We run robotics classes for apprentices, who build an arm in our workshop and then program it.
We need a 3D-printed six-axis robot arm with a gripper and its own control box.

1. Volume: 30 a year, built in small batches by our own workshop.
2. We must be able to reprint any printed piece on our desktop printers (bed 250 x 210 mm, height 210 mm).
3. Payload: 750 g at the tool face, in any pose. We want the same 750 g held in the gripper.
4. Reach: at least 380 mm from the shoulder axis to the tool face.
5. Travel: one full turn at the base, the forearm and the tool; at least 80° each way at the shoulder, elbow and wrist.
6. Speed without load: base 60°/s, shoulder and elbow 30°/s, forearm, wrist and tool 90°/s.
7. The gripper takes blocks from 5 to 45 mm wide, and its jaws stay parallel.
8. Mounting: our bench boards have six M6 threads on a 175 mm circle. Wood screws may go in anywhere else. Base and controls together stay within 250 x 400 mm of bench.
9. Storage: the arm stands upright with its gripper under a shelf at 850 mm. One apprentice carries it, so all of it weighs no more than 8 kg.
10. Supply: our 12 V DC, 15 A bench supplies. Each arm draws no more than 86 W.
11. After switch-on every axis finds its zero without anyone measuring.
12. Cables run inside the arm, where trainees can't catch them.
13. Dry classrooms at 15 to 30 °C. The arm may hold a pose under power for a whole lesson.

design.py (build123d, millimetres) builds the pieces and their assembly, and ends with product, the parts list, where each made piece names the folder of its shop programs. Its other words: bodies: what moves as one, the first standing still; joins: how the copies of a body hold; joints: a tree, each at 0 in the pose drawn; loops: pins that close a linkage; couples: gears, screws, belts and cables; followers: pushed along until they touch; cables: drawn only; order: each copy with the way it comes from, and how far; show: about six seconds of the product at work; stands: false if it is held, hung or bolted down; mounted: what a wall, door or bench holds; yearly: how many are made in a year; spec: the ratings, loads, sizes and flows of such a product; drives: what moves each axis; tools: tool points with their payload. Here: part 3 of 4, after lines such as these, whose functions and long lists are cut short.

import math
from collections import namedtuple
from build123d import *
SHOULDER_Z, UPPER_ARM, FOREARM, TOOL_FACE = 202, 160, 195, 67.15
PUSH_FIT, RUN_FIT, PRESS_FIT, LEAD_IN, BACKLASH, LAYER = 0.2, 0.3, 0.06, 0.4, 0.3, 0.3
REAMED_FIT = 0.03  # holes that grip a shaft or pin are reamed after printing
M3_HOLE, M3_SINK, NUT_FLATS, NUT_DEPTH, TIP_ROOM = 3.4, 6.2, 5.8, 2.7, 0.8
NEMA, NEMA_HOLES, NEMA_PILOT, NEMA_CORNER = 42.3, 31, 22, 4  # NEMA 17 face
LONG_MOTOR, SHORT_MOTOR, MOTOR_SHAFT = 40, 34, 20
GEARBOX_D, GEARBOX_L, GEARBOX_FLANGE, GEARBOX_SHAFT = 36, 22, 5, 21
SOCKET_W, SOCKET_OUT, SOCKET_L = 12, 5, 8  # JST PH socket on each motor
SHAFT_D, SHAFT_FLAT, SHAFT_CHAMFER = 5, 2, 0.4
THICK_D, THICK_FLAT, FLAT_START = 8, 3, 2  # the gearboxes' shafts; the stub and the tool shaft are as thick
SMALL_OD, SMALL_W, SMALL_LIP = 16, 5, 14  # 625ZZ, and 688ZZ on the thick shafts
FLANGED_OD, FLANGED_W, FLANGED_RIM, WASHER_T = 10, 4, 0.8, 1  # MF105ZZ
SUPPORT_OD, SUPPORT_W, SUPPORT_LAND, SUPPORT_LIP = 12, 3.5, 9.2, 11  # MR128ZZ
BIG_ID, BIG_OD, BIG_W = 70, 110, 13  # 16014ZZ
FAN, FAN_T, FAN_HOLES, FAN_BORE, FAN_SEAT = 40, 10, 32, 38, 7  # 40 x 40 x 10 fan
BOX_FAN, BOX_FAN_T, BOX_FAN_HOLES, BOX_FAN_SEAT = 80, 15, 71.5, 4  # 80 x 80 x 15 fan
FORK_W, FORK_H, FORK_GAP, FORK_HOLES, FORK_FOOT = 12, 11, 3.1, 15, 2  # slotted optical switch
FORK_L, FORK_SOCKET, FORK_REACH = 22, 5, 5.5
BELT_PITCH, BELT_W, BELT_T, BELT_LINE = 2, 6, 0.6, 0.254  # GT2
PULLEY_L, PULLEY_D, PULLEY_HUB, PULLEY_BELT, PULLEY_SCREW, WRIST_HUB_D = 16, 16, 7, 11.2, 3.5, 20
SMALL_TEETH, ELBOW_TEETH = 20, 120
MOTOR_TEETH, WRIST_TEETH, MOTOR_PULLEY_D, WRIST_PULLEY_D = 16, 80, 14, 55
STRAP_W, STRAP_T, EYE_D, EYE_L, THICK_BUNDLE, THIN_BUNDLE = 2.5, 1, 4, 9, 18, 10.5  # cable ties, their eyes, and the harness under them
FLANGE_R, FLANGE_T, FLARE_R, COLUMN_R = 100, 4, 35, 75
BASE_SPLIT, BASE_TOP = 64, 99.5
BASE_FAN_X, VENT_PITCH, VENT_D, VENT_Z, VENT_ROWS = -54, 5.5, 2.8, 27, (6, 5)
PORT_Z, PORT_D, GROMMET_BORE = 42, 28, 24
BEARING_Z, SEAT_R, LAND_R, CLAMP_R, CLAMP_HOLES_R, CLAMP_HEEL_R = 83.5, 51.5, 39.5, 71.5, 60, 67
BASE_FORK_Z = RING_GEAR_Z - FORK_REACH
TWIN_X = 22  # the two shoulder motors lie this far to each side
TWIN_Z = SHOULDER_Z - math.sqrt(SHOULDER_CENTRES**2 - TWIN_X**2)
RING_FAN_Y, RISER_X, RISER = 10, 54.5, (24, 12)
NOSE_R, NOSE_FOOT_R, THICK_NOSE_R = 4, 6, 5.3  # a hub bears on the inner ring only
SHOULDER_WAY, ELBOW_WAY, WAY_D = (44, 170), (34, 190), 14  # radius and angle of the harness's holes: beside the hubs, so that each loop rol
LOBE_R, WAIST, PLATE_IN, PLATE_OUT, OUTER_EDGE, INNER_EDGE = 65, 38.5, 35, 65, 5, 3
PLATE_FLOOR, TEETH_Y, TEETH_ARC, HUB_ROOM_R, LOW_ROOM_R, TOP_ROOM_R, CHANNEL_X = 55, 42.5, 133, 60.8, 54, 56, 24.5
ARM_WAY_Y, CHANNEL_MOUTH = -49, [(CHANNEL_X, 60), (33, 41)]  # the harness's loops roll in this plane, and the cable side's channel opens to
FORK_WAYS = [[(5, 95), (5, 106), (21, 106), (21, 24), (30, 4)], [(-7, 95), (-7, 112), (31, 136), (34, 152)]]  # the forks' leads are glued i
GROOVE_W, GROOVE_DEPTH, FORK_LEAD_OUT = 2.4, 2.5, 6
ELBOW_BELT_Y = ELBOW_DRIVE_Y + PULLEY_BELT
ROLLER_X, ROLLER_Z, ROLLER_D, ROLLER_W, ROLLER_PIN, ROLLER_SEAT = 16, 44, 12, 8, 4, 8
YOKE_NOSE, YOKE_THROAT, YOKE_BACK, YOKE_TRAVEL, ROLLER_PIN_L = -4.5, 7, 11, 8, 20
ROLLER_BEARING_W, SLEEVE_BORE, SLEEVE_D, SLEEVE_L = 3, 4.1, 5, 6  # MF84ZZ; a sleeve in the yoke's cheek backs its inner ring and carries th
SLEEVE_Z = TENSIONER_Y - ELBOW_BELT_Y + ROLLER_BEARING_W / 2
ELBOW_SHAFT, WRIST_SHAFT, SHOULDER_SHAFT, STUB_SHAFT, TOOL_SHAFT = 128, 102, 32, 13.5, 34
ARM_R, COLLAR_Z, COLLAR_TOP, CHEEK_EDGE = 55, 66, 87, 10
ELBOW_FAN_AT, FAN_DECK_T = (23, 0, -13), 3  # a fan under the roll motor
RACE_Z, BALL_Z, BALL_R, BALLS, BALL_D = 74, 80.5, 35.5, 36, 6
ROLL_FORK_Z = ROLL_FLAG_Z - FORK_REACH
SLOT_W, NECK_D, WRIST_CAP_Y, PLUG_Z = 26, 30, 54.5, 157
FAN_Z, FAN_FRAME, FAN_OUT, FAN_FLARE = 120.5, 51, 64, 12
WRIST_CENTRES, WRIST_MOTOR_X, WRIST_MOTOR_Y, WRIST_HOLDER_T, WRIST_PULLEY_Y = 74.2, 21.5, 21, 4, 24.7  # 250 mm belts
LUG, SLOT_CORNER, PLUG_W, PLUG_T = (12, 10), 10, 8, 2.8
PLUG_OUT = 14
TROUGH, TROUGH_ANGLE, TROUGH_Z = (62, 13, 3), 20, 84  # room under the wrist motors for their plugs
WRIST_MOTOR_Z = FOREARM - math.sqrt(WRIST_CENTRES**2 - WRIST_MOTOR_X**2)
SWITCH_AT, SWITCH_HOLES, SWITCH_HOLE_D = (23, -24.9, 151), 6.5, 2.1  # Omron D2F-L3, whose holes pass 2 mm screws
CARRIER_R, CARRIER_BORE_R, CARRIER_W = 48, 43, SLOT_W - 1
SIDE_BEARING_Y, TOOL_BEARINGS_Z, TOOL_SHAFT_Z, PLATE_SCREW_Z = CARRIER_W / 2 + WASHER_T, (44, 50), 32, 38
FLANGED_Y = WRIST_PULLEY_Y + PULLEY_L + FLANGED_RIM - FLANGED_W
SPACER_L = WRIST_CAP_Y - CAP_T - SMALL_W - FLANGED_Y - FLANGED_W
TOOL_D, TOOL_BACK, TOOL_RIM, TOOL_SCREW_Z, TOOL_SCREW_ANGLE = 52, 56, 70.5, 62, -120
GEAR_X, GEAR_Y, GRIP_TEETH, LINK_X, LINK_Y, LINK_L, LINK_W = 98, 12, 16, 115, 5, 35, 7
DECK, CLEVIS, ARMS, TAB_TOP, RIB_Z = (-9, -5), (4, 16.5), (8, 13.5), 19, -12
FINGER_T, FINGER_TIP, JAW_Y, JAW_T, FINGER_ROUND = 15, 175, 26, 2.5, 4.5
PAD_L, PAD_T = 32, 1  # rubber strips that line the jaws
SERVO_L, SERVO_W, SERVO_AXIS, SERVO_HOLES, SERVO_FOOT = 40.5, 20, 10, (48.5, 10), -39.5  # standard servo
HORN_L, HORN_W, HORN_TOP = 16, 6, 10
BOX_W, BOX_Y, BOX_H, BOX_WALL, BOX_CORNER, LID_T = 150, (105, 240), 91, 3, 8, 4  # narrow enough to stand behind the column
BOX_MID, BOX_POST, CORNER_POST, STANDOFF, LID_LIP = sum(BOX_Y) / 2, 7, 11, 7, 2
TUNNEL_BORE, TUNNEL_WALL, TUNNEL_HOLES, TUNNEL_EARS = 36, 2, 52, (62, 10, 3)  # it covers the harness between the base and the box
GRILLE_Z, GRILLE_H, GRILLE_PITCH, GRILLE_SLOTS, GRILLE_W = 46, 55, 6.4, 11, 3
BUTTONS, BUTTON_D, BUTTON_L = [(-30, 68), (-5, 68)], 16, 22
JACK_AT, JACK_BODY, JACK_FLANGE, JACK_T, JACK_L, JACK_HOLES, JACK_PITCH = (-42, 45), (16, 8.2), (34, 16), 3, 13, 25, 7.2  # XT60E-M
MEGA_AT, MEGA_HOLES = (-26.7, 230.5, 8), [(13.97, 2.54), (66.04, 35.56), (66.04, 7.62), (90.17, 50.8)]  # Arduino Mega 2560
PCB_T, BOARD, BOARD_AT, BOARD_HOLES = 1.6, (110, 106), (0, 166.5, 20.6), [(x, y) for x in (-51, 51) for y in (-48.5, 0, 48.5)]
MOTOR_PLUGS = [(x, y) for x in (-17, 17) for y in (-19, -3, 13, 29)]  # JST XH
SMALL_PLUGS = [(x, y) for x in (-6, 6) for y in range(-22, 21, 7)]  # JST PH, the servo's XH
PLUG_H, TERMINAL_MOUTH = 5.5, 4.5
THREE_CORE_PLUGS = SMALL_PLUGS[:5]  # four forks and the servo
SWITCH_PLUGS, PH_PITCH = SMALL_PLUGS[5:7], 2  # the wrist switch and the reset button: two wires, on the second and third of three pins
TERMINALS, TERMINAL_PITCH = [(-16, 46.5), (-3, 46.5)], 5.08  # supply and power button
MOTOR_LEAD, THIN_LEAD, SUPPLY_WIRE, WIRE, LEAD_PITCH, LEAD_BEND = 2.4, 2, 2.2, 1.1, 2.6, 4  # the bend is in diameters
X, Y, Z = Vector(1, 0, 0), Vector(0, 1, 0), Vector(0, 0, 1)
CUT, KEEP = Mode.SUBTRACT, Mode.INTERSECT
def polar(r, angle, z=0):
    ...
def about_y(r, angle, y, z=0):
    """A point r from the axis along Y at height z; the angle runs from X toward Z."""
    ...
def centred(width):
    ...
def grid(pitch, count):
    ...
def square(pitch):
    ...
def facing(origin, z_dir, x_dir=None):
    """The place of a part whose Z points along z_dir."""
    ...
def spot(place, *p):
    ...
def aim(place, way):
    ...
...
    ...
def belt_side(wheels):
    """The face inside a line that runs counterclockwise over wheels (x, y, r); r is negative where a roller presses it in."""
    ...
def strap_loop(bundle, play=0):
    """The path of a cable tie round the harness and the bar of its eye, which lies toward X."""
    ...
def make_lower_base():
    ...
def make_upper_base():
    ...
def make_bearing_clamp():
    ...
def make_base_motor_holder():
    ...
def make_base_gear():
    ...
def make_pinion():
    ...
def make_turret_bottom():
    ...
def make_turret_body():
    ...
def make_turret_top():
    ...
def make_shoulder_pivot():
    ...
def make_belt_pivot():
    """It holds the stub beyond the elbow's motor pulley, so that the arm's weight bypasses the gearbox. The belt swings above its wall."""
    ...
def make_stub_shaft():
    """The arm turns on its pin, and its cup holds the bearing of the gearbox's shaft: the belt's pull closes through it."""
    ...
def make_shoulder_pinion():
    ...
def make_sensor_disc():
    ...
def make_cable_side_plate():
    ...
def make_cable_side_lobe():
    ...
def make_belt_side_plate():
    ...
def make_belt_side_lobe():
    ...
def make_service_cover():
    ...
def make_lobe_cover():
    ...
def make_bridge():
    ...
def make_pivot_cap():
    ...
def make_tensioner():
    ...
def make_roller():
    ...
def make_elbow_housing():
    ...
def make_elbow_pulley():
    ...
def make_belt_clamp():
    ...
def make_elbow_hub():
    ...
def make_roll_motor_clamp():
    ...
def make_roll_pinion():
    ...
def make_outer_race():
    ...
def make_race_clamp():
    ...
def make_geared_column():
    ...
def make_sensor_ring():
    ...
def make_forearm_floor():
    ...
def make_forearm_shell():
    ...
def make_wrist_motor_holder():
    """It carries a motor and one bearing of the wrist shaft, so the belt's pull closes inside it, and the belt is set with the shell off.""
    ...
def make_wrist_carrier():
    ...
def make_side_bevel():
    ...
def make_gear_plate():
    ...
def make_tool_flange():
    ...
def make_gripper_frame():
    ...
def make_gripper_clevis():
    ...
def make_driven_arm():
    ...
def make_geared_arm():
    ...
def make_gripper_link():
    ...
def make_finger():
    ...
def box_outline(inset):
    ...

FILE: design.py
def make_control_box():
    rear = (BOX_Y[1] - BOX_WALL, BOX_Y[1])
    with BuildPart() as part:
        raised(box_outline(0), (0, BOX_H))
        raised(box_outline(BOX_WALL), (BOX_WALL, BOX_H), CUT)
        rod(CORNER_POST, (BOX_WALL, BOX_H), on(FIXED, BOX_CORNERS))
        rod(STANDOFF, (BOX_WALL - MEGA_AT[2], 0), on(MEGA, MEGA_HOLES))
        rod(STANDOFF, (BOX_WALL - BOARD_AT[2], 0), on(Pos(BOARD_AT), BOARD_HOLES))
        with BuildSketch(Plane.YZ):
            with Locations((BOX_MID, GRILLE_Z)), GridLocations(GRILLE_PITCH, 0, GRILLE_SLOTS, 1):
                SlotOverall(GRILLE_H, GRILLE_W, rotation=90)
        extrude(amount=BOX_W, both=True, mode=CUT)
        rod(PORT_D, (0, BOX_WALL), PORTS[1:], CUT)
        rod(BUTTON_D + PUSH_FIT, rear, [along_y(*p) for p in BUTTONS], CUT)
        block(centred(JACK_BODY[0] + 2 * PUSH_FIT), centred(JACK_BODY[1] + 2 * PUSH_FIT), (-BOX_WALL, 0), CUT, JACK)
        block((-15, 0), (30, 46), (0, 14), CUT, MEGA)  # for the USB B plug
        rod(M3_HOLE, (-BOX_WALL, 0), [b.place for b in BOLTS if b.group == "box feet"], CUT)
        bolt_holes("box fan 1", "box fan 2", "jack", "tunnel", "controller", "board", "lid", up=Z)
    return part.part


def make_box_lid():
    with BuildPart() as part:
        raised(box_outline(0), (BOX_H, BOX_H + LID_T))
        chamfer(part.edges().group_by(Axis.Z)[-1], 1)
        raised(box_outline(BOX_WALL + RUN_FIT), (BOX_H - LID_LIP, BOX_H))
        raised(box_outline(BOX_WALL + RUN_FIT + LID_LIP), (BOX_H - LID_LIP, BOX_H), CUT)
        rod(CORNER_POST + 1, (BOX_H - LID_LIP, BOX_H), on(FIXED, BOX_CORNERS), CUT)
        bolt_holes("lid")
    return part.part


def make_harness_tunnel():
    """A tube with two ears on the box; its other end follows the base's column and flare, 1 to 2.5 mm off them."""
    near = COLUMN_R + 1
    with BuildPart() as part:
        rod(TUNNEL_BORE + 2 * TUNNEL_WALL, (0, BOX_Y[0] - COLUMN_R + 5), [TUNNEL])
        with BuildSketch() as ears:
            SlotOverall(*TUNNEL_EARS[:2])
        raised(ears.sketch, (0, TUNNEL_EARS[2]), at=TUNNEL)
        rod(TUNNEL_BORE, (-1, BOX_Y[0] - COLUMN_R + 6), [TUNNEL], CUT)
        turned([(0, 20), (near + 5, 20), (near, 38), (near, BASE_SPLIT), (0, BASE_SPLIT)], CUT)
        bolt_holes("tunnel")
    return part.part


def make_driver_board():
    with BuildPart() as part:
        with BuildSketch():
            Rectangle(*BOARD)
            with Locations(*BOARD_HOLES):
                Circle(1.6, mode=CUT)
        extrude(amount=PCB_T)
    return part.part


# ---- Shafts of rod that is sold ground to h6. A reamed hole, a set screw or cross screws hold each in its place.
def shaft(length, d=SHAFT_D):
    r = d / 2
    turned([(0, 0), (r - SHAFT_CHAMFER, 0), (r, SHAFT_CHAMFER), (r, length - SHAFT_CHAMFER), (r - SHAFT_CHAMFER, length), (0, length)])


def make_elbow_shaft():
    with BuildPart() as part:
        shaft(ELBOW_SHAFT)
    return part.part


def make_wrist_shaft():
    with BuildPart() as part:
        shaft(WRIST_SHAFT)
    return part.part


def make_shoulder_shaft():
    with BuildPart() as part:
        shaft(SHOULDER_SHAFT)
    return part.part


TOOL_PINS = [PLATE_SCREW_Z - TOOL_SHAFT_Z, TOOL_SCREW_Z - TOOL_SHAFT_Z]


def make_tool_shaft():
    with BuildPart() as part:
        shaft(TOOL_SHAFT, THICK_D)
        rod(3, centred(2 * THICK_D), [radial(0, 0, z) for z in TOOL_PINS], CUT)  # tapped M3
    return part.part


# ---- Bought parts
def motor_body(z):
    with BuildSketch() as face:
        Rectangle(NEMA, NEMA)
        chamfer(face.vertices(), NEMA_CORNER)
    raised(face.sketch, z)
    block((NEMA / 2, NEMA / 2 + SOCKET_OUT), (-SOCKET_W / 2, SOCKET_W / 2), (z[0] + 1, z[0] + 1 + SOCKET_L))
    rod(3, (z[1] - 6, z[1]), on(FIXED, square(NEMA_HOLES)), CUT)


def make_stepper(length):
    with BuildPart() as part:
        motor_body((-length, 0))
        rod(NEMA_PILOT, (0, 2))
        rod(SHAFT_D + 0.1, (-25, 2), mode=CUT)
    return part.part


def make_geared_stepper():
    with BuildPart() as part:
        motor_body((-GEARBOX_L - GEARBOX_FLANGE - SHORT_MOTOR, -GEARBOX_L))
        rod(GEARBOX_D, (-GEARBOX_L, -2))
        rod(NEMA_PILOT, (-2, 0))
        rod(THICK_D + 0.1, (-25, 0), mode=CUT)
    return part.part


def make_motor_shaft(length, d=SHAFT_D, flat=SHAFT_FLAT):
    with BuildPart() as part:
        rod(d, (-24.9, length))
        chamfer(part.edges().sort_by(Axis.Z)[-1], SHAFT_CHAMFER)
        block((flat, d), (-d, d), (FLAT_START, length), CUT)
    return part.part


def make_ring(bore, land, width):
    with BuildPart() as part:
        turned([(bore / 2, 0), (land / 2, 0), (land / 2, width), (bore / 2, width)])
    return part.part


def make_outer_ring(land, shield, outside, width, flange=0, flange_t=0.6):
    a, b, r = land / 2 + 0.05, shield / 2, outside / 2
    rim = [(r, width - flange_t), (flange / 2, width - flange_t), (flange / 2, width)] if flange else [(r, width)]
    with BuildPart() as part:
        turned([(a, 0.3), (b, 0.3), (b, 0), (r, 0), *rim, (b, width), (b, width - 0.3), (a, width - 0.3)])
    return part.part


def make_ball():
    with BuildPart() as part:
        Sphere(BALL_D / 2)
    return part.part


def make_pulley(teeth, hub, flange, bore):
    r, near, far = pulley_r(teeth), PULLEY_BELT - 3.6, PULLEY_BELT + 3.6
    with BuildPart() as part:
        rod(hub, (0, PULLEY_HUB))
        rod(2 * r, (near, far))
        belt_grooves(teeth, (near, far))
        rod(flange, (PULLEY_HUB, near))
        rod(flange, (far, PULLEY_L))
        rod(bore, (0, PULLEY_L), mode=CUT)
        rod(3, (0, hub), [radial(0, 0, PULLEY_SCREW)], CUT)
    return part.part


def make_belt(wheels):
    with BuildPart() as part:
        raised(belt_side([(x, y, r + BELT_T * (r > 0)) for x, y, r in wheels]), (-BELT_W / 2, BELT_W / 2))
        raised(belt_side([(x, y, r - BELT_T * (r < 0)) for x, y, r in wheels]), (-BELT_W / 2, BELT_W / 2), CUT)
    return part.part


def make_fan(size=FAN, depth=FAN_T, holes=FAN_HOLES, seat=FAN_SEAT, corner=6):
    hub, bore = size / 4 + 1, size / 2 - 1
    with BuildPart() as part:
        with BuildSketch():
            RectangleRounded(size, size, 3)
            Circle(bore, mode=CUT)
        extrude(amount=depth)
        rod(2 * hub, (0, depth - 0.5))
        with PolarLocations((hub + bore) / 2, 4):
            Box(bore - hub + 2, 2, 1.2, align=(Align.CENTER, Align.CENTER, Align.MIN))
        with Locations((0, 0, depth / 2 + 0.5)), PolarLocations((hub + bore) / 2 - 1.5, 7):
            Box(bore - hub, hub - 2, 0.8, rotation=(35, 0, 0))
        rod(M3_HOLE, (0, depth), on(FIXED, square(holes)), CUT)
        rod(corner, (seat, depth), on(FIXED, square(holes)), CUT)
    return part.part


def make_fork():
    with BuildPart() as part:
        block(centred(FORK_W), centred(FORK_L), (0, FORK_FOOT))
        block((-FORK_W / 2, FORK_W / 2), (-3.2, 3.2), (FORK_FOOT, FORK_H))
        block((-FORK_GAP / 2, FORK_GAP / 2), (-4, 4), (3.5, FORK_H), CUT)
        block((-4, 4), (FORK_L / 2, FORK_L / 2 + FORK_SOCKET), (0, 4.5))  # three-way socket
        rod(3.2, (0, FORK_FOOT), on(FIXED, [(0, s * FORK_HOLES / 2) for s in SIDES]), CUT)
    return part.part


def make_switch():
    with BuildPart() as part:
        block((-6.4, 6.4), (0, 6), (0, 5.8))
        block((-6, -5.7), (3, 6), (0, 5.8), CUT)
        rod(SWITCH_HOLE_D, (0, 5.8), on(FIXED, [(s * SWITCH_HOLES / 2, 1.5) for s in SIDES]), CUT)
    return part.part


def make_switch_lever():
    with BuildPart() as part:
        with BuildSketch():
            Polygon((-6, 3), (-5.7, 3), (-5.7, 6), (-0.4, 10.7), (1.4, 10.7), (2.3, 10.3), (2.4, 10.6), (1.5, 11), (-0.5, 11), (-6, 6.2), align=None)
        extrude(amount=5.8)
    return part.part


def make_servo():
    y = (-SERVO_AXIS, SERVO_L - SERVO_AXIS)
    with BuildPart() as part:
        block((-SERVO_W / 2, SERVO_W / 2), y, (SERVO_FOOT, -4))
        fillet(part.edges(), 1.2)
        with BuildSketch() as seam:  # of the bottom cover, which four screws hold
            with Locations((0, SERVO_MID)):
                Rectangle(SERVO_W, SERVO_L)
                RectangleRounded(SERVO_W - 0.6, SERVO_L - 0.6, 1, mode=CUT)
        raised(seam.sketch, (SERVO_FOOT + 5, SERVO_FOOT + 5.3), CUT)
        corners = on(Pos(0, SERVO_MID, SERVO_FOOT), grid((SERVO_W - 6, SERVO_L - 6), (2, 2)))
        rod(3.6, (0, 1.5), corners, CUT)
        rod(3, (0.2, 1.5), corners)
        block((-9, 9), (y[0] - 7.5, y[1] + 7.5), (DECK[0] - 2.5, DECK[0]))
        rod(18, (-5, 0))
        rod(12, (0, 1.5))
        rod(6.1, (-6, 1.5), mode=CUT)
        rod(4, (RIB_Z, DECK[0]), on(FIXED, SERVO_EARS), CUT)
    return part.part


def make_servo_horn():
    with BuildPart() as part:
        rod(6, (-5.9, 2))
        rod(8.5, (2, HORN_TOP - 2.5))
        with BuildSketch() as bar:
            SlotOverall(HORN_L, HORN_W)
        raised(bar.sketch, (HORN_TOP - 2.5, HORN_TOP))
        rod(3, (1, HORN_TOP), mode=CUT)
    return part.part


def make_servo_socket():
    with BuildPart() as part:
        block((-6, 0), centred(PLUG_W), centred(PLUG_T))
        block((0, PLUG_OUT), centred(PLUG_W + 0.8), centred(PLUG_T + 0.8))
    return part.part

def make_jaw_pad():
    root = spot(GRIP_ARMS[1], LINK_L, 0, 0)
    tip, face = FINGER_TIP - root.X, JAW_Y - root.Y
    with BuildPart() as part:
        block((tip - PAD_L, tip), (face, face + PAD_T), centred(FINGER_T))
    return part.part


def make_controller():
    with BuildPart() as part:
        block((0, 101.6), (0, 53.3), (0, PCB_T))
        block((-6.3, 10), (32, 44), (PCB_T, PCB_T + 10.8))  # USB B socket
        block((-1.8, 10), (3, 12), (PCB_T, PCB_T + 10.8))
        block((45, 59), (20, 34), (PCB_T, PCB_T + 1.2))
        for x, y in (((26.5, 47.2), (1.1, 4)), ((44.3, 65), (49.4, 52.2)), ((92.6, 97.9), (6.2, 52.2))):  # headers that take the driver board
            block(x, y, (PCB_T, PCB_T + 8.4))
            block((x[0] + 0.5, x[1] - 0.5), (y[0] + 0.5, y[1] - 0.5), (PCB_T + 1, PCB_T + 8.4), CUT)
        rod(3.2, (0, PCB_T), on(FIXED, MEGA_HOLES), CUT)
        rod(5.8, (PCB_T, 15), on(FIXED, MEGA_HOLES), CUT)
    return part.part


def make_button():
    with BuildPart() as part:
        turned([(0, -BUTTON_L), (7, -BUTTON_L), (7, -14), (BUTTON_D / 2, -14), (BUTTON_D / 2, 0), (9, 0), (9, 1), (8, 1.6), (6, 1.6), (6, 2.5), (0, 2.5)])
    return part.part


def make_jack():
    with BuildPart() as part:
        with BuildSketch():
            RectangleRounded(*JACK_FLANGE, 3)
            with Locations(*[(s * JACK_HOLES / 2, 0) for s in SIDES]):
                Circle(1.6, mode=CUT)
        extrude(amount=JACK_T)
        block(centred(JACK_BODY[0]), centred(JACK_BODY[1]), (-JACK_L, 0))
        with BuildSketch() as mouth:  # two cut corners key the plug; on an XT60 they lie at the minus pole
            Rectangle(JACK_BODY[0] - 1.6, JACK_BODY[1] - 1.6)
            chamfer(mouth.vertices().group_by(Axis.X)[-1], 2)
            with Locations(*[(s * JACK_PITCH / 2, 0) for s in SIDES]):
                Circle(1.75, mode=CUT)
        raised(mouth.sketch, (JACK_T - 8, JACK_T), CUT)
    return part.part


def make_grommet():
    r = PORT_D / 2
    with BuildPart() as part:
        turned([(GROMMET_BORE / 2, -2), (r + 3, -2, 1), (r + 3, 0), (r, 0), (r, BOX_WALL), (r + 3, BOX_WALL), (r + 3, BOX_WALL + 2, 1), (GROMMET_BORE / 2, BOX_WALL + 2)])
    return part.part


def make_strap(bundle):
    with BuildPart() as part:
        raised(strap_loop(bundle), centred(STRAP_W))
    return part.part


def make_pin():
    with BuildPart() as part:
        rod(ROLLER_PIN, (0, ROLLER_PIN_L))
        chamfer(part.edges().filter_by(GeomType.CIRCLE), LEAD_IN)
    return part.part


def make_nut(d, flats, height, collar=0):
    with BuildPart() as part:
        with BuildSketch():
            RegularPolygon(flats / 2, 6, major_radius=False)
        extrude(amount=height)
        if collar:
            rod(flats - 0.3, (height, height + collar))
        rod(d, (0, height + collar), mode=CUT)
    return part.part


def make_screw(standard, d, length):
    r = d / 2
    head = {"ISO4762": [(r, 0), (0.75 * d + 0.5, 0), (0.75 * d + 0.5, 0.9 * d), (0.65 * d + 0.5, d), (0, d)],
            "ISO10642": [(r, -0.62 * d), (1.12 * d, 0), (0, 0)],
            "ISO4026": [(r, 0), (0, 0)]}.get(standard, [(r, 0), (0.94 * d, 0), (0.94 * d, 0.4 * d), (0.6 * d, 0.8 * d), (0, 0.8 * d)])
    tip = [(0.1 * d, -length), (r, 0.8 * d - length)] if standard == "TAPPING" else [(0.38 * d, -length), (r, 0.12 * d - length)]
    with BuildPart() as part:
        turned([(0, -length), *tip, *head])
        with BuildSketch(Plane.XY.offset(head[-1][1])):
            if standard in ("ISO7045", "TAPPING"):
                Rectangle(d, d / 4)
                Rectangle(d / 4, d)
            else:
                RegularPolygon(d * {"ISO4762": 5 / 12, "ISO10642": 1 / 3, "ISO4026": 1 / 4}[standard], 6, major_radius=False)
        extrude(amount=-0.5 * d, mode=CUT)
    return part.part


# ---- Assembly
def screws(name):
    """Every copy of one screw, in the order of the table."""
    screw = make_screw(*SCREWS[name])
    return [b.frame * b.place * screw for b in BOLTS if b.screw == name]


def nuts(lock):
    nut = make_nut(3, 5.5, 2.4, 1.6 * lock)
    return [b.frame * b.place * Pos(0, 0, -b.nut) * Rot(180, 0, 0) * nut for b in BOLTS if b.nut and b.lock == lock]


def rings(kind, ring):
    return [place * ring for name, place, _, _ in BEARINGS if name == kind]


def flat_to(place, pinion_place):
    """A motor's shaft."""
    return Pos(place.position) * Location((0, 0, 0), pinion_place.orientation)


BEARINGS = [  # kind, place, body of the inner ring, body of the outer ring
    *[(kind, ARM * p, inner, "upper arm") for kind, p, inner in zip(("Bearing", "Bearing", "Thin bearing", "Bearing"), ARM_BEARINGS, ("turret", "elbow housing") * 2)],
    *[("Bearing", ELBOW * cap * Pos(0, 0, -SMALL_W), "wrist", "forearm") for cap in WRIST_CAPS],
    *[("Bearing", WRIST * p * Pos(0, 0, SIDE_BEARING_Y), "wrist", f"side bevel {k}") for k, p in enumerate(BEVELS, 1)],
    *[("Thin bearing", WRIST * Pos(0, 0, z), "hand", "wrist") for z in TOOL_BEARINGS_Z],
    *[("Pulley bearing", WRIST * p * Pos(0, 0, FLANGED_Y), "wrist", f"side bevel {k}") for k, p in enumerate(BEVELS, 1)],
    ("Support bearing", BENCH * STUB, "elbow drive", "turret"),
]
BALL_ANGLES = [360 * (k + 1) / BALLS - 180 for k in range(BALLS)]
ROLLER_PLACES = [ARM * p for p in ROLLERS]
WRIST_BELT_Y = WRIST_PULLEY_Y + PULLEY_BELT

if __name__ == "__main__":
    shoulder_pinion, cap, disc, cover, tensioner, roller, holder = make_shoulder_pinion(), make_pivot_cap(), make_sensor_disc(), make_lobe_cover(), make_tensioner(), make_roller(), make_wrist_motor_holder()
    bevel, link, finger, fan, fork, ball, grommet, button, pin = make_side_bevel(), make_gripper_link(), make_finger(), make_fan(), make_fork(), make_ball(), make_grommet(), make_button(), make_pin()
    washer, spacer, strap, box_fan = make_ring(5.3, 10, WASHER_T), make_ring(5.2, 8, SPACER_L), make_strap(THIN_BUNDLE), make_fan(BOX_FAN, BOX_FAN_T, BOX_FAN_HOLES, BOX_FAN_SEAT, 9)
    geared, short, geared_shaft, motor_shaft = make_geared_stepper(), make_stepper(SHORT_MOTOR), make_motor_shaft(GEARBOX_SHAFT, THICK_D, THICK_FLAT), make_motor_shaft(MOTOR_SHAFT)
    pad, inner_84, outer_84, sleeve = make_jaw_pad(), make_ring(ROLLER_PIN, 5.2, ROLLER_BEARING_W), make_outer_ring(5.2, 7, ROLLER_SEAT, ROLLER_BEARING_W, 9.2), make_ring(SLEEVE_BORE, SLEEVE_D, SLEEVE_L)
    small_pulley, large_pulley = make_pulley(MOTOR_TEETH, MOTOR_PULLEY_D, MOTOR_PULLEY_D, SHAFT_D + REAMED_FIT), make_pulley(WRIST_TEETH, WRIST_HUB_D, WRIST_PULLEY_D, FLANGED_OD)
    elbow_belt = make_belt([(0, 0, pulley_r(SMALL_TEETH)), (ROLLER_X, ROLLER_Z, -ROLLER_D / 2), (0, UPPER_ARM, pulley_r(ELBOW_TEETH)), (-ROLLER_X, ROLLER_Z, -ROLLER_D / 2)])
    wrist_belt = make_belt([(WRIST_MOTOR_X, WRIST_MOTOR_Z, pulley_r(MOTOR_TEETH)), (0, FOREARM, pulley_r(WRIST_TEETH))])
    assembly = Compound(children=[
        BENCH * make_lower_base(),  # Lower base-1
        BENCH * make_upper_base(),  # Upper base-1
        BENCH * make_bearing_clamp(),  # Bearing clamp-1
        BENCH * make_base_motor_holder(),  # Base motor holder-1
        BENCH * BASE_MOTOR * make_stepper(LONG_MOTOR),  # Base motor-1
        BENCH * flat_to(BASE_MOTOR, BASE_PINION) * make_motor_shaft(MOTOR_SHAFT + 2),  # Base motor shaft-1
        BENCH * Pos(0, 0, BEARING_Z) * make_ring(BIG_ID, 83, BIG_W),  # Base bearing inner ring-1
        BENCH * Pos(0, 0, BEARING_Z) * make_outer_ring(83, 100, BIG_OD, BIG_W),  # Base bearing outer ring-1
        BENCH * make_base_gear(),  # Base gear-1
        BENCH * make_turret_bottom(),  # Turret bottom-1
        BENCH * make_turret_body(),  # Turret body-1
        BENCH * make_turret_top(),  # Turret top-1
        *[BENCH * p * geared for p in (*TWIN_MOTORS, ELBOW_MOTOR)],  # Geared motor
        *[BENCH * flat_to(p, q) * geared_shaft for p, q in zip((*TWIN_MOTORS, ELBOW_MOTOR), (*TWIN_PINIONS, ELBOW_DRIVE))],  # Geared motor shaft
        BENCH * BASE_PINION * make_pinion(),  # Pinion-1
        *[BENCH * p * shoulder_pinion for p in TWIN_PINIONS],  # Shoulder pinion
        BENCH * ELBOW_DRIVE * make_pulley(SMALL_TEETH, PULLEY_D, PULLEY_D, THICK_D + REAMED_FIT),  # Gearbox pulley-1
        BENCH * make_shoulder_pivot(),  # Shoulder pivot-1
        BENCH * facing((0, 1 - PLATE_OUT + SHOULDER_SHAFT, SHOULDER_Z), -Y) * make_shoulder_shaft(),  # Shoulder shaft-1
        BENCH * make_belt_pivot(),  # Belt pivot-1
        BENCH * STUB * make_stub_shaft(),  # Stub shaft-1
        *[p * disc for p in (BENCH * SHOULDER_DISC, ELBOW * ELBOW_DISC)],  # Sensor disc
        ARM * make_cable_side_plate(),  # Cable side plate-1
        ARM * make_cable_side_lobe(),  # Cable side lobe-1
        ARM * make_belt_side_plate(),  # Belt side plate-1
        ARM * make_belt_side_lobe(),  # Belt side lobe-1
        ARM * make_service_cover(),  # Service cover-1
        ARM * make_bridge(),  # Bridge-1
        *[ARM * p * cover for p in COVERS],  # Lobe cover
        *[p * cap for p in (*[ARM * c for c in ARM_CAPS], *[ELBOW * c for c in WRIST_CAPS])],  # Pivot cap
        *[ARM * p * tensioner for p in TENSIONERS],  # Tensioner
        *[ARM * p * pin for p in TENSIONERS],  # Roller pin
        *[ARM * p * Pos(0, 0, SLEEVE_Z) * sleeve for p in TENSIONERS],  # Roller sleeve
        *[p * roller for p in ROLLER_PLACES],  # Roller
        *[p * Pos(0, 0, 2.5) * inner_84 for p in ROLLER_PLACES],  # Roller bearing inner ring
        *[p * Pos(0, 0, 2.5) * outer_84 for p in ROLLER_PLACES],  # Roller bearing outer ring
        ARM * facing((0, ELBOW_BELT_Y, 0), -Y) * elbow_belt,  # Elbow belt-1
        ELBOW * make_elbow_housing(),  # Elbow housing-1
        ELBOW * make_elbow_pulley(),  # Elbow pulley-1
        ELBOW * make_belt_clamp(),  # Belt clamp-1
        ELBOW * make_elbow_hub(),  # Elbow hub-1
        ELBOW * facing((0, -ELBOW_SHAFT / 2, 0), Y) * make_elbow_shaft(),  # Elbow shaft-1
        ELBOW * make_roll_motor_clamp(),  # Roll motor clamp-1
        *[ELBOW * p * short for p in (ROLL_MOTOR, *WRIST_MOTORS)],  # Short motor
        *[ELBOW * flat_to(p, q) * motor_shaft for p, q in zip((ROLL_MOTOR, *WRIST_MOTORS), (ROLL_PINION, *WRIST_DRIVES))],  # Short motor shaft
        ELBOW * ROLL_PINION * make_roll_pinion(),  # Roll pinion-1
        ELBOW * make_outer_race(),  # Outer race-1
        ELBOW * make_race_clamp(),  # Race clamp-1
        *[ELBOW * Pos(polar(BALL_R, a, BALL_Z)) * ball for a in BALL_ANGLES],  # Ball
        ELBOW * make_geared_column(),  # Geared column-1
        ELBOW * make_sensor_ring(),  # Sensor ring-1
        ELBOW * make_forearm_floor(),  # Forearm floor-1
        ELBOW * make_forearm_shell(),  # Forearm shell-1
        *[ELBOW * p * holder for p in WRIST_HOLDERS],  # Wrist motor holder
        *[ELBOW * p * small_pulley for p in WRIST_DRIVES],  # Motor pulley
        *[WRIST * p * Pos(0, 0, WRIST_PULLEY_Y) * large_pulley for p in BEVELS],  # Wrist pulley
        *[ELBOW * p * facing((0, -WRIST_BELT_Y, 0), -Y) * wrist_belt for p in WRIST_HOLDERS],  # Wrist belt
        ELBOW * SWITCH * make_switch(),  # Wrist switch-1
        ELBOW * SWITCH * make_switch_lever(),  # Wrist switch lever-1
        ELBOW * Pos(ARM_R, 0, PLUG_Z) * make_servo_socket(),  # Servo socket-1
        WRIST * make_wrist_carrier(),  # Wrist carrier-1
        WRIST * facing((0, -WRIST_SHAFT / 2, 0), Y) * make_wrist_shaft(),  # Wrist shaft-1
        *[WRIST * p * bevel for p in BEVELS],  # Side bevel
        WRIST * make_gear_plate(),  # Gear plate-1
        WRIST * Pos(0, 0, TOOL_SHAFT_Z) * Rot(0, 0, TOOL_SCREW_ANGLE) * make_tool_shaft(),  # Tool shaft-1
        *[WRIST * p * Pos(0, 0, CARRIER_W / 2) * washer for p in BEVELS],  # Washer
        *[WRIST * p * Pos(0, 0, FLANGED_Y + FLANGED_W) * spacer for p in BEVELS],  # Spacer
        WRIST * Pos(0, 0, TOOL_BACK - WASHER_T) * make_ring(THICK_D + 0.1, 12, WASHER_T),  # Shim-1
        WRIST * make_tool_flange(),  # Tool flange-1
        *rings("Bearing", make_ring(SHAFT_D, 8.5, SMALL_W)),  # Bearing inner ring
        *rings("Bearing", make_outer_ring(8.5, 13.4, SMALL_OD, SMALL_W)),  # Bearing outer ring
        *rings("Thin bearing", make_ring(THICK_D, 2 * THICK_NOSE_R, SMALL_W)),  # Thin bearing inner ring
        *rings("Thin bearing", make_outer_ring(2 * THICK_NOSE_R, 13.4, SMALL_OD, SMALL_W)),  # Thin bearing outer ring
        *rings("Pulley bearing", make_ring(SHAFT_D, 6.4, FLANGED_W)),  # Pulley bearing inner ring
        *rings("Pulley bearing", make_outer_ring(6.4, 8.8, FLANGED_OD, FLANGED_W, 11.6, FLANGED_RIM)),  # Pulley bearing outer ring
        *rings("Support bearing", make_ring(THICK_D, SUPPORT_LAND, SUPPORT_W)),  # Support bearing inner ring
        *rings("Support bearing", make_outer_ring(SUPPORT_LAND, SUPPORT_LIP, SUPPORT_OD, SUPPORT_W)),  # Support bearing outer ring
        GRIPPER * make_gripper_frame(),  # Gripper frame-1
        GRIPPER * make_gripper_clevis(),  # Gripper clevis-1
        GRIPPER * SERVO * make_servo(),  # Servo-1
        GRIPPER * GRIP_ARMS[0] * make_servo_horn(),  # Servo horn-1
        GRIPPER * GRIP_ARMS[0] * make_driven_arm(),  # Driven arm-1
        GRIPPER * GRIP_ARMS[1] * make_geared_arm(),  # Geared arm-1
        *[GRIPPER * p * link for p in GRIP_LINKS],  # Gripper link
        *[GRIPPER * p * finger for p in FINGERS],  # Finger
        *[GRIPPER * p * pad for p in FINGERS],  # Jaw pad
        *[p * fork for p in (BENCH * BASE_FORK, *[ARM * f for f in ARM_FORKS], ELBOW * ROLL_FORK)],  # Home fork
        *[p * fan for p in (*[BENCH * f for f in (BASE_FAN, *RING_FANS)], ELBOW * ELBOW_FAN, ELBOW * FOREARM_FAN)],  # Fan

        *[BENCH * p * box_fan for p in BOX_FANS],  # Box fan
        BENCH * make_control_box(),  # Control box-1
        BENCH * make_box_lid(),  # Box lid-1
        BENCH * make_harness_tunnel(),  # Harness tunnel-1
        BENCH * MEGA * make_controller(),  # Controller-1
        BENCH * Pos(BOARD_AT) * make_driver_board(),  # Driver board-1
        BENCH * facing((BUTTONS[0][0], BOX_Y[1], BUTTONS[0][1]), Y) * button,  # Power button-1
        BENCH * facing((BUTTONS[1][0], BOX_Y[1], BUTTONS[1][1]), Y) * button,  # Reset button-1
        *[BENCH * facing((x, BOX_Y[1] - BOX_WALL, z), -Y) * make_nut(BUTTON_D, 19, 2.5) for x, z in BUTTONS],  # Button nut
        BENCH * JACK * make_jack(),  # Power jack-1
        *[BENCH * p * grommet for p in PORTS],  # Grommet
        BENCH * BASE_STRAP * make_strap(THICK_BUNDLE),  # Long cable tie-1
        *[p * strap for p in (BENCH * TURRET_STRAP, ELBOW * HOUSING_STRAP, ARM * ARM_STRAP)],  # Cable tie
        *screws("Cap screw M6x12"),  # Cap screw M6x12
        *screws("Cap screw M3x6"),  # Cap screw M3x6
        *screws("Cap screw M3x8"),  # Cap screw M3x8
        *screws("Cap screw M3x10"),  # Cap screw M3x10
        *screws("Cap screw M3x12"),  # Cap screw M3x12
        *screws("Cap screw M3x16"),  # Cap screw M3x16
        *screws("Cap screw M3x20"),  # Cap screw M3x20
        *screws("Cap screw M3x25"),  # Cap screw M3x25
        *screws("Cap screw M3x30"),  # Cap screw M3x30
        *screws("Cap screw M3x35"),  # Cap screw M3x35
        *screws("Cap screw M3x40"),  # Cap screw M3x40
        *screws("Flat screw M3x10"),  # Flat screw M3x10
        *screws("Flat screw M3x16"),  # Flat screw M3x16
        *screws("Pan screw M3x10"),  # Pan screw M3x10
        *screws("Pan screw M3x40"),  # Pan screw M3x40
        *screws("Set screw M3x5"),  # Set screw M3x5
        *screws("Set screw M3x8"),  # Set screw M3x8
        *screws("Set screw M3x20"),  # Set screw M3x20
        *screws("Tapping screw 2.9x9.5"),  # Tapping screw 2.9x9.5
        *screws("Tapping screw 2.9x13"),  # Tapping screw 2.9x13
        *screws("Tapping screw 2x12"),  # Tapping screw 2x12
        *nuts(False),  # Nut
        *nuts(True),  # Lock nut
    ])


# ---- Harness
def route(body, *points, at=FIXED, frame=None):
    """Corners of a cable's way that move with a body; at: where they are measured from in it."""
    return [(body, spot((frame or LINKS[body]) * at, *p)) for p in points]


def beside(corners, shift):
    """The corners of the strand that lies so far off the middle of a bundle that doesn't twist."""
    strand = [(corners[0][0], corners[0][1] + shift)]
    for (_, a), (body, b), (_, c) in zip(corners, corners[1:], corners[2:]):
        along = (b - a).normalized()
        mitre = (along + (c - b).normalized()).normalized()
        strand.append((body, b + shift - along * (shift.dot(mitre) / along.dot(mitre))))
        shift -= mitre * (2 * shift.dot(mitre))
    return [*strand, (corners[-1][0], corners[-1][1] + shift)]


def cable(d, finish, corners, bend=LEAD_BEND):
    """A cable that runs straight from corner to corner, and round each in an arc."""
    legs = [b - a for (_, a), (_, b) in zip(corners, corners[1:])]
    wish = [0, *[bend * d * math.tan(math.radians(a.get_angle(b)) / 2) for a, b in zip(legs, legs[1:])], 0]
    room = [min(1, (leg.length - 0.2) / (a + b or 1)) for leg, a, b in zip(legs, wish, wish[1:])]
    through = [[*corners[0], legs[0].normalized()]]
    for k, (body, p) in enumerate(corners[1:-1], 1):
        reach, before, after = wish[k] * min(room[k - 1:k + 1]), legs[k - 1].normalized(), legs[k].normalized()
        through += [[body, p - before * reach, before], [body, p + after * reach, after]] if reach > 0.3 else [[body, p, after]]
    return {"d": d, "finish": f"{finish} rubber", "through": [*through, [*corners[-1], legs[-1].normalized()]]}


def twin_wires(corners):
    return [cable(WIRE, colour, beside(corners, X * s * WIRE / 2)) for s, colour in zip(SIDES, ("red", "black"))]


def on_board(plug, height):
    x, y, z = spot(Pos(BOARD_AT), plug[0] + PH_PITCH / 2 * (plug in SWITCH_PLUGS), plug[1], PCB_T + PLUG_H)
    return route("base", (x, y, z), (x, y, height))


def to_motor(body, motor, length, straight=9):
    return route(body, *[(NEMA / 2 + SOCKET_OUT + out, 0, 1 + SOCKET_L / 2 - length) for out in (straight, 0)], at=motor)


def to_fork(body, fork_place, straight=8):
    return route(body, *[(0, FORK_L / 2 + FORK_SOCKET + out, 2.2) for out in (straight, 0)], at=fork_place)


def along_arm(body, points, z=0):
    """Corners (x, z) of a loop in the cable side."""
    return route(body, *[(x, ARM_WAY_Y, z + up) for x, up in points])


def to_arm_fork(k):
    """Down from the harness, along the groove, and up into the socket."""
    (x, z), *sunk = FORK_WAYS[k]
    return [*route("upper arm", (x, THIN_LEAD - PLATE_FLOOR, z), *[(x, -PLATE_FLOOR - GROOVE_DEPTH / 2, z) for x, z in sunk]), *to_fork("upper arm", ARM_FORKS[k], FORK_LEAD_OUT)]


UNDER_FANS, UNDER_MOTORS = 111.5, 99.5
# A service loop at each joint, from its hole past the hub to the tie at the waist. The harness is marked for its three ties before it goes in
SHOULDER_LOOP = [*route("turret", *[about_y(*SHOULDER_WAY, y, SHOULDER_Z) for y in (-12, ARM_WAY_Y)]), *along_arm("turret", [(-14, 21), (6, 19)], SHOULDER_Z), *along_arm("upper arm", [(14, 21), (25, 35), (21, 52), (0, 66)])]
ELBOW_LOOP = [*along_arm("upper arm", [(0, 94), (36, 125), (38, 145), (30, 155), (19, 155)]), *along_arm("elbow housing", [(-15, -10)]), *route("elbow housing", *[about_y(*ELBOW_WAY, y) for y in (ARM_WAY_Y, -14)])]
GEARED_L = GEARBOX_L + GEARBOX_FLANGE + SHORT_MOTOR
TRUNK = {  # the middle of the harness, by the places at which leads leave it
    "port": route("base", (0, 120, PORT_Z), (0, 60, PORT_Z)),
    "base": route("base", (0, 36, BASE_WAY_Z)),
    "journal": [*route("base", (0, 0, BASE_WAY_Z), (0, 0, 50)), *route("turret", (0, 0, 92))],
    "ring": route("turret", (0, 0, UNDER_FANS), (-24, 0, UNDER_FANS)),
    "waist": [*route("turret", (-RISER_X, 0, UNDER_FANS), (-RISER_X, 0, 190)), *SHOULDER_LOOP, *along_arm("upper arm", [(0, 86)])],
    "elbow": [*ELBOW_LOOP, *route("elbow housing", (HOUSING_WAY_X, 0, 0))],
    "clamp": route("elbow housing", (HOUSING_WAY_X, 0, 24), (-5, 0, 41)),
    "column": [*route("elbow housing", (0, 0, 53)), *route("forearm", (0, 0, TROUGH_Z + 3))],
}
FAN_LEAD, SERVO_RISER, SWITCH_RISER = (11, 18.5), (15, 16.5), (46.5, -8)  # the thin leads rise beside the wrist motors
LEADS = [  # plug on the board, place in the harness, where it leaves the harness, its own way from there
    (MOTOR_PLUGS[4], (2, -2), "base", [*route("base", (12, 28, 18), (10, 12, 8.5), (-14, 20, 8.5)), *to_motor("base", BASE_MOTOR, LONG_MOTOR, 30)]),
    (MOTOR_PLUGS[5], (2, 1), "journal", [*route("turret", (5.2, 2.6, UNDER_FANS), (56, 8, UNDER_FANS), (56, 8, TWIN_Z)), *to_motor("turret", TWIN_MOTORS[0], GEARED_L, 7.9)]),
    (MOTOR_PLUGS[0], (0, -2), "ring", [*route("turret", (-56, -8, UNDER_FANS), (-56, -8, TWIN_Z)), *to_motor("turret", TWIN_MOTORS[1], GEARED_L, 7.9)]),
    (MOTOR_PLUGS[6], (2, -1), "journal", [*route("turret", (5.2, -2.6, UNDER_FANS), (RISER_X, -2.6, UNDER_FANS), (RISER_X, -2.6, 208), (30, -25, 237)), *to_motor("turret", ELBOW_MOTOR, GEARED_L)]),
    (MOTOR_PLUGS[1], (1, 1), "elbow", to_motor("elbow housing", ROLL_MOTOR, SHORT_MOTOR)),
    *[(MOTOR_PLUGS[2 + k], (0, 1 - 2 * k), "column", to_motor("forearm", motor, SHORT_MOTOR, 11.3)) for k, motor in enumerate(WRIST_MOTORS)],
    (SMALL_PLUGS[0], (-2, 1), "port", [*route("base", (-35, 46, BASE_FORK_Z + 2.2), at=INNER), *to_fork("base", BASE_FORK, 7)]),
    (SMALL_PLUGS[1], (1, -1), "waist", to_arm_fork(0)),
    (SMALL_PLUGS[2], (-1, 1), "waist", to_arm_fork(1)),
    (SMALL_PLUGS[3], (-1, -1), "clamp", [*route("elbow housing", (-8, 6, 49.5), (-14, 24.5, 49.5), (-14, 24.5, ROLL_FORK_Z + 2.2)), *to_fork("elbow housing", ROLL_FORK, 8.5)]),
    (SMALL_PLUGS[5], (1, 0), "column", route("forearm", (0, -2.6, UNDER_MOTORS), (*SWITCH_RISER, UNDER_MOTORS), (*SWITCH_RISER, 150), (36, -29, 154), (SWITCH_AT[0], -29, 154), (*SWITCH_AT[:2], 154))),
    (SMALL_PLUGS[4], (0, 0), "column", route("forearm", (0, 0, UNDER_MOTORS), (*SERVO_RISER, UNDER_MOTORS), (*SERVO_RISER, PLUG_Z), (37, SERVO_RISER[1], PLUG_Z), (37, 0, PLUG_Z), (ARM_R - 6, 0, PLUG_Z))),
    (SMALL_PLUGS[7], (-2, -1), "base", route("base", (-25, 12, 38.5), (BASE_FAN_X, 12, 38.5), at=INNER)),
    (SMALL_PLUGS[8], (2, 2), "journal", route("turret", (5.2, 5.2, 110), (48, 20, 110), (48, 20, 122), (TWIN_X + FAN / 2, 20, 122))),
    (SMALL_PLUGS[9], (-1, -2), "ring", route("turret", (-48, -20, 110), (-48, -20, 122), (-TWIN_X - FAN / 2, -20, 122))),
    (SMALL_PLUGS[10], (-1, 0.21), "elbow", route("elbow housing", (-10, 12, -FAN_T / 2 - 3), (ELBOW_FAN_AT[0] - FAN / 2, 12, -FAN_T / 2 - 3))),
    (SMALL_PLUGS[11], (-1, -0.21), "column", route("forearm", (0, 3.1, UNDER_MOTORS), (*FAN_LEAD, UNDER_MOTORS), (*FAN_LEAD, FAN_Z), (FAN_LEAD[0], FAN_OUT - FAN_T, FAN_Z))),
]


def lead(plug, place, leaves, own):
    strand = beside([corner for part in TRUNK.values() for corner in part], Vector(place[0], 0, place[1]) * LEAD_PITCH)
    shared = sum(map(len, list(TRUNK.values())[:list(TRUNK).index(leaves) + 1]))
    corners = [*on_board(plug, PORT_Z + place[1] * LEAD_PITCH + (plug[1] + 30) / 3), *strand[:shared], *own]
    return [cable(MOTOR_LEAD, "black", corners)] if plug in MOTOR_PLUGS else [cable(THIN_LEAD, "grey", corners)] if plug in THREE_CORE_PLUGS else twin_wires(corners)


def to_terminal(k, pole, height):
    x, y, z = spot(Pos(BOARD_AT), TERMINALS[k][0] + pole * TERMINAL_PITCH / 2, TERMINALS[k][1] + TERMINAL_MOUTH, PCB_T + TERMINAL_MOUTH)
    return route("base", (x, y, z), (x, y + 8, z), (x, y + 8, height))


SERVO_SLACK = [(32, 55, 166), (27, 56, 220), (-27, 56, 220), (-32, 55, 166)]  # a bight behind the forearm, which the lead gives up as the tool rolls
SERVO_LEAD = [*route("forearm", (ARM_R + PLUG_OUT, 0, PLUG_Z), (78, 0, PLUG_Z), (72, 8, 172), (52, 36, 166), *SERVO_SLACK, (-51, 33, 170), (-58, 14, 182), (-68, 6, 208)),
              *route("hand", (-SERVO_W / 2 - 12, 0, SERVO_FOOT + 3), (-SERVO_W / 2, 0, SERVO_FOOT + 3), at=SERVO, frame=GRIPPER)]

# Rails
#   12 V, 15 A: bench supply, keyed XT60 socket, terminal J1, blade fuse (10 A), terminal J2 and the power button, which so cuts every drive.
#     It feeds the stepper drivers (5.6 A with all phases on), the regulator, and the controller's VIN through a diode: 7.2 A at most. A diode clamps it.
#   12 V for the fans, behind a resettable fuse of 1.1 A: five in the arm (0.08 A each), two in the box (0.15 A each; one blows in and one out).
#   5 V, 2 A: switching regulator on the driver board, for the drivers' logic, the home sensors and the servo (1.4 A stalled).
# Motors, each on an A4988 (2 A) and a four-core lead (26 AWG, 2 A) from a JST XH plug (3 A)
#   base A5, 1.2 A; shoulder A6 and A1; elbow A7; forearm roll A2; wrist A3 and A4; 0.4 A each. A8 is spare.
#   The shoulder's motors face opposite ways and share step and direction, so the board crosses one coil of A6.
#   The drivers stay on while the controller resets.
# Inputs, each on a thin lead from a three-way JST PH plug, all with one pin-out: 5 V, signal, ground (the switch and the button leave the 5 V empty)
#   base fork D36, shoulder fork D37, elbow fork D38, forearm fork D39, wrist switch D40, reset button RESET.
# Outputs: servo D7, from the only three-way JST XH plug, by the socket in the forearm and the servo's own three wires; a two-way JST PH plug for each fan.
# There are no brakes and no encoders. The tool's roll has no sensor: its zero is set by eye, with the flange's screw as the mark.
# Each lead is drawn in as its link is built, through ties that are left loose until the last lead is in.
# The leads that pass the upper arm are tied into the cable side on the bench, before the bridge covers that tie, and their ends are drawn in from there.
cables = [
    *[c for entry in LEADS for c in lead(*entry)],
    *[cable(WIRE, colour, beside(SERVO_LEAD, Y * WIRE * k), bend=80) for k, colour in enumerate(("black", "red", "orange"), -1)],
    *[c for s, plug in zip(SIDES, SMALL_PLUGS[12:]) for c in twin_wires([*on_board(plug, 78), *route("base", *[(s * (BOX_W / 2 - BOX_WALL - BOX_FAN_T - out), BOX_MID + 25, 78) for out in (15, 0)])])],
    *twin_wires([*on_board(SMALL_PLUGS[6], BUTTONS[1][1]), *route("base", (BUTTONS[1][0], BOX_Y[1] - BUTTON_L, BUTTONS[1][1]))]),
    *[cable(SUPPLY_WIRE, colour, [*to_terminal(0, s, JACK_AT[1] + 8 + 2 * s), *route("base", (-30, 204 - 2 * s, JACK_AT[1] + 8 + 2 * s)), *route("base", *[(s * JACK_PITCH / 2, 0, -JACK_L - out) for out in (18, 0)], at=JACK)]) for s, colour in zip(SIDES, ("red", "black"))],
    *[cable(SUPPLY_WIRE, "red", [*to_terminal(1, s, 48), *route("base", (-18 + 3 * s, 202, 54), *[(BUTTONS[0][0] + 3 * s, BOX_Y[1] - BUTTON_L - out, BUTTONS[0][1]) for out in (13, 0)])]) for s in SIDES],
]


# ---- Product
def copies(name, *numbers):
    return [f"{name}-{n}" for n in numbers or (1,)]


SCREW_COPY = [f"{b.screw}-{sum(a.screw == b.screw for a in BOLTS[:k + 1])}" for k, b in enumerate(BOLTS)]
NUT_COPY = [b.nut and f"{'Lock nut' if b.lock else 'Nut'}-{sum(bool(a.nut) and a.lock == b.lock for a in BOLTS[:k + 1])}" for k, b in enumerate(BOLTS)]


def put(names, way, travel):
    return {"put": [names] if isinstance(names, str) else names, "from": way, "travel": travel}


def by_way(moves, then=None):
    """One step for all copies that come the same way; then: their further way out of a hollow."""
    steps = {}
    for name, way, travel in moves:
        steps.setdefault(tuple(round(v, 3) + 0 for v in way), {"put": [], "path": [way * travel, then]} if then else put([], way, travel))["put"].append(name)
    return list(steps.values())


def drive_in(*groups, then=None):
    return [step for g in groups for step in by_way([(name, aim(b.frame * b.place, Z), SCREWS[b.screw][2] + b.sink + (6 if then else 2)) for name, b in zip(SCREW_COPY, BOLTS) if b.group == g], then)]


def nuts_in(*groups, then=None):
    return [step for g in groups for step in by_way([(name, aim(b.frame * b.place, X if b.slot else -Z), (b.slot or b.pocket or 11) + 3) for name, b in zip(NUT_COPY, BOLTS) if b.group == g], then)]


def bearing(k):
    kind = BEARINGS[k - 1][0]
    return [f"{kind} {ring} ring-{sum(b[0] == kind for b in BEARINGS[:k])}" for ring in ("inner", "outer")]


def built_aside(name, steps, way, travel):
    return [{"group": name, "steps": steps}, put(f"@{name}", way, travel)]


def tied(name):
    return {"put": [name], "in_place": "tied"}


def first(names):
    return {"put": [names] if isinstance(names, str) else names}


def pinion_on(copy, body):
    return [*built_aside(body, [first(copy), *nuts_in(body)], aim(LINKS[body], Z), 25), *drive_in(body)]


UP, FORE_UP, FORE_X, TOOL_OUT, GRIP_UP = Z, aim(ELBOW, Z), aim(ELBOW, X), aim(WRIST, Z), aim(GRIPPER, Z)
motor_unit = lambda kind, k: [f"{kind} motor-{k}", f"{kind} motor shaft-{k}"]

base_steps = [
    first("Lower base-1"), *drive_in("foot"), *nuts_in("base holder", "base tie"), put("Fan-1", UP, 70), put("Grommet-1", Y, 15), tied("Long cable tie-1"),
    *built_aside("base drive", [first("Base motor holder-1"), put(motor_unit("Base", 1), -UP, 30), *drive_in("base motor"), *pinion_on("Pinion-1", "base pinion"), put("Home fork-1", UP, 15), *drive_in("base fork")], UP, 70),
    *drive_in("base holder"),
    *built_aside("base bearing", [first("Upper base-1"), *nuts_in("bearing clamp"), put(["Base bearing inner ring-1", "Base bearing outer ring-1"], UP, 20),
                                  *built_aside("base gear", [first("Base gear-1"), *nuts_in("journal")], -UP, 45)], UP, 20),
    *drive_in("base tie"), put("Bearing clamp-1", UP, 10), *drive_in("bearing clamp"),
    *built_aside("turret bottom", [first("Turret bottom-1"), *nuts_in("ring")], UP, 10), *drive_in("journal"),
]
belt_pivot_steps = [first("Belt pivot-1"), *nuts_in("stub"), *built_aside("stub", [first("Stub shaft-1"), put(bearing(13), -Y, 8)], Y, 10), *drive_in("stub")]
turret_steps = [
    *built_aside("turret", [
        first("Turret body-1"), tied("Cable tie-1"), *nuts_in("pivot", "belt pivot"), put(copies("Fan", 2, 3), -UP, 25), *drive_in("ring fans"),
        put(motor_unit("Geared", 1), Y, 90), put(motor_unit("Geared", 2), -Y, 90), put(motor_unit("Geared", 3), -Y, 90),
        put("Turret top-1", UP, 115), *drive_in("geared motor 1", "geared motor 2", "geared motor 3"),
        *built_aside("shoulder pivot", [first("Shoulder pivot-1"), *nuts_in("shoulder disc"), put("Shoulder shaft-1", -Y, 30), put("Sensor disc-1", -Y, 30), *drive_in("shoulder disc")], -Y, 10), *drive_in("pivot"),
        *pinion_on("Shoulder pinion-1", "shoulder pinion 1"), *pinion_on("Shoulder pinion-2", "shoulder pinion 2"), put("Gearbox pulley-1", Y, 25), *drive_in("elbow drive"),
        *built_aside("belt pivot", belt_pivot_steps, Y, 25), *drive_in("belt pivot")], UP, 20),  # its bearing centres it on the gearbox's shaft before these screws are tightened
    *drive_in("ring"),
]
race_steps = [
    first("Geared column-1"), *nuts_in("sensor ring", "floor"), put("Sensor ring-1", -FORE_UP, 25), *drive_in("sensor ring"),
    *built_aside("outer race", [first("Outer race-1"), *nuts_in("race clamp")], -FORE_UP, 25),
    *[put(f"Ball-{k}", aim(ELBOW, polar(1, a, 1)).normalized(), 14) for k, a in enumerate(BALL_ANGLES, 1)],
    put("Race clamp-1", FORE_UP, 12), *drive_in("race clamp"),
]

elbow_steps = [
    first("Elbow housing-1"), *nuts_in("elbow pulley", "elbow hub", "roll clamp", "race", then=110 * FORE_UP), tied("Cable tie-2"),
    put("Fan-4", FORE_UP, 105), *drive_in("elbow fan"), put("Elbow shaft-1", Y, 105),
    *built_aside("elbow pulley", [first("Elbow pulley-1"), *nuts_in("belt clamp")], Y, 35), *drive_in("elbow pulley"), put("Elbow hub-1", -Y, 35), put("Sensor disc-2", -Y, 30), *drive_in("elbow hub"),
    *built_aside("roll drive", [first("Roll motor clamp-1"), put(motor_unit("Short", 1), -FORE_UP, 30), *drive_in("roll motor"), *pinion_on("Roll pinion-1", "roll pinion"), put("Home fork-4", FORE_UP, 15), *drive_in("roll fork")], FORE_UP, 85),
    *drive_in("roll clamp"), *built_aside("forearm bearing", race_steps, FORE_UP, 40), *drive_in("race"),
]


def capped(k, side):
    return [*nuts_in(f"cap {k}"), put(bearing(k), side * Y, 12), put(f"Pivot cap-{k}", side * Y, 8), *drive_in(f"cap {k}")]


def tensioner_in(k):
    place = ARM * TENSIONERS[k - 1]
    roller = built_aside(f"roller {k}", [first(f"Roller-{k}"), put([f"Roller bearing inner ring-{k}", f"Roller bearing outer ring-{k}"], -Y, 8)], aim(place, -X), 14)
    entry = ROLLER_X + (YOKE_NOSE + YOKE_BACK) / 2
    return [{"group": f"tensioner {k}", "steps": [first(f"Tensioner-{k}"), *roller, put(f"Roller sleeve-{k}", -Y, 8), put(f"Roller pin-{k}", Y, 22)]}, {"put": [f"@tensioner {k}"], "path": [entry * aim(place, -X), -25 * Y]}]


cable_side_steps = [
    first("Cable side plate-1"), *capped(1, -1), put("Home fork-2", Y, 25), *drive_in("shoulder fork"),
    *built_aside("cable side lobe", [first("Cable side lobe-1"), put(bearing(2), -Y, 12), put("Home fork-3", Y, 25), *drive_in("elbow fork"), *nuts_in("cover 1"), put("Lobe cover-1", Y, 8), *drive_in("cover 1")], Y, 35), tied("Cable tie-3"),
    *built_aside("bridge", [first("Bridge-1"), *nuts_in("bridge 1", "bridge 2")], Y, 6), *drive_in("bridge 1"),
]
arm_steps = [
    *built_aside("cable side", cable_side_steps, -Y, 110), *nuts_in("cap 2"), *built_aside("elbow", elbow_steps, Y, 32),
    put("Pivot cap-2", -Y, 8), *drive_in("cap 2"),  # only now: a tube backs the inner ring while the elbow's shaft goes in
    *built_aside("belt side lobe", [first("Belt side lobe-1"), *nuts_in("service cover", "cover 2"), put("Lobe cover-2", -Y, 8), *drive_in("cover 2")], Y, 35),
    {"put": ["Elbow belt-1"], "in_place": "threaded"}, put("Belt clamp-1", Y, 20), *drive_in("belt clamp"),  # both pulleys still lie open
    *built_aside("belt side", [first("Belt side plate-1"), *capped(3, 1), *nuts_in("tensioners"), *tensioner_in(1), *tensioner_in(2)], Y, 35),  # with its rollers drawn back
    *drive_in("bridge 2", "tensioners"), *built_aside("service cover", [first("Service cover-1"), *capped(4, 1)], Y, 15), *drive_in("service cover"),
]


def wrist_side(k):
    """What is slid onto one end of the wrist shaft."""
    out = SIDES[k - 1] * Y
    pulley = built_aside(f"wrist pulley {k}", [first(f"Wrist pulley-{k}"), put(bearing(10 + k), out, 8), *drive_in(f"side bevel {k}")], out, 12)
    switch = [put(["Wrist switch-1", "Wrist switch lever-1"], FORE_UP, 10), *drive_in("switch")] if k == 1 else []
    holder = [first(f"Wrist motor holder-{k}"), *nuts_in(f"wrist cap {k}"), put(bearing(4 + k), out, 12), *switch, put(motor_unit("Short", k + 1), -out, 30), *drive_in(f"wrist motor {k}")]
    return [put(f"Washer-{k}", out, 42), *built_aside(f"side bevel {k}", [first(f"Side bevel-{k}"), put(bearing(6 + k), -out, 8), *pulley], out, 42),
            put(f"Spacer-{k}", out, 12), *built_aside(f"wrist holder {k}", holder, out, 70)]


wrist_steps = [
    first("Wrist carrier-1"), *nuts_in("carrier"), put(bearing(9), -TOOL_OUT, 8),
    {"put": ["Gear plate-1"], "path": [-TOOL_OUT, 50 * Y]}, put("Tool shaft-1", TOOL_OUT, 28), *drive_in("gear plate"),
    put(bearing(10), TOOL_OUT, 18),  # pressed by both rings, onto the shaft and into its seat; the anvil bears on the gear plate each time
    put("Wrist shaft-1", -Y, 70), *drive_in("carrier"), *wrist_side(1), *wrist_side(2),
]
forearm_steps = [
    *built_aside("forearm floor", [first("Forearm floor-1"), *nuts_in("shell", "wrist holder 1", "wrist holder 2")], FORE_UP, 10), *drive_in("floor"),
    *built_aside("wrist", wrist_steps, FORE_UP, 30), *drive_in("wrist holder 1", "wrist holder 2"),
    *[put(f"Motor pulley-{k}", s * Y, 20) for k, s in enumerate(SIDES, 1)], *drive_in("wrist drive 1", "wrist drive 2"),
    {"put": copies("Wrist belt", 1, 2), "in_place": "threaded"}, *drive_in("wrist belt 1", "wrist belt 2"),  # they are endless, and are slipped over the uprights while slack
    *built_aside("forearm shell", [first("Forearm shell-1"), put("Fan-5", Y, 15), *drive_in("forearm fan")], FORE_UP, 170), *drive_in("shell"), put("Servo socket-1", FORE_X, 15),
    *[step for k, s in enumerate(SIDES, 1) for step in (put(f"Pivot cap-{4 + k}", s * Y, 8), *drive_in(f"wrist cap {k}"))],
    put("Shim-1", TOOL_OUT, 15), *built_aside("tool flange", [first("Tool flange-1"), *nuts_in("tool")], TOOL_OUT, 15), *drive_in("tool flange"),
]
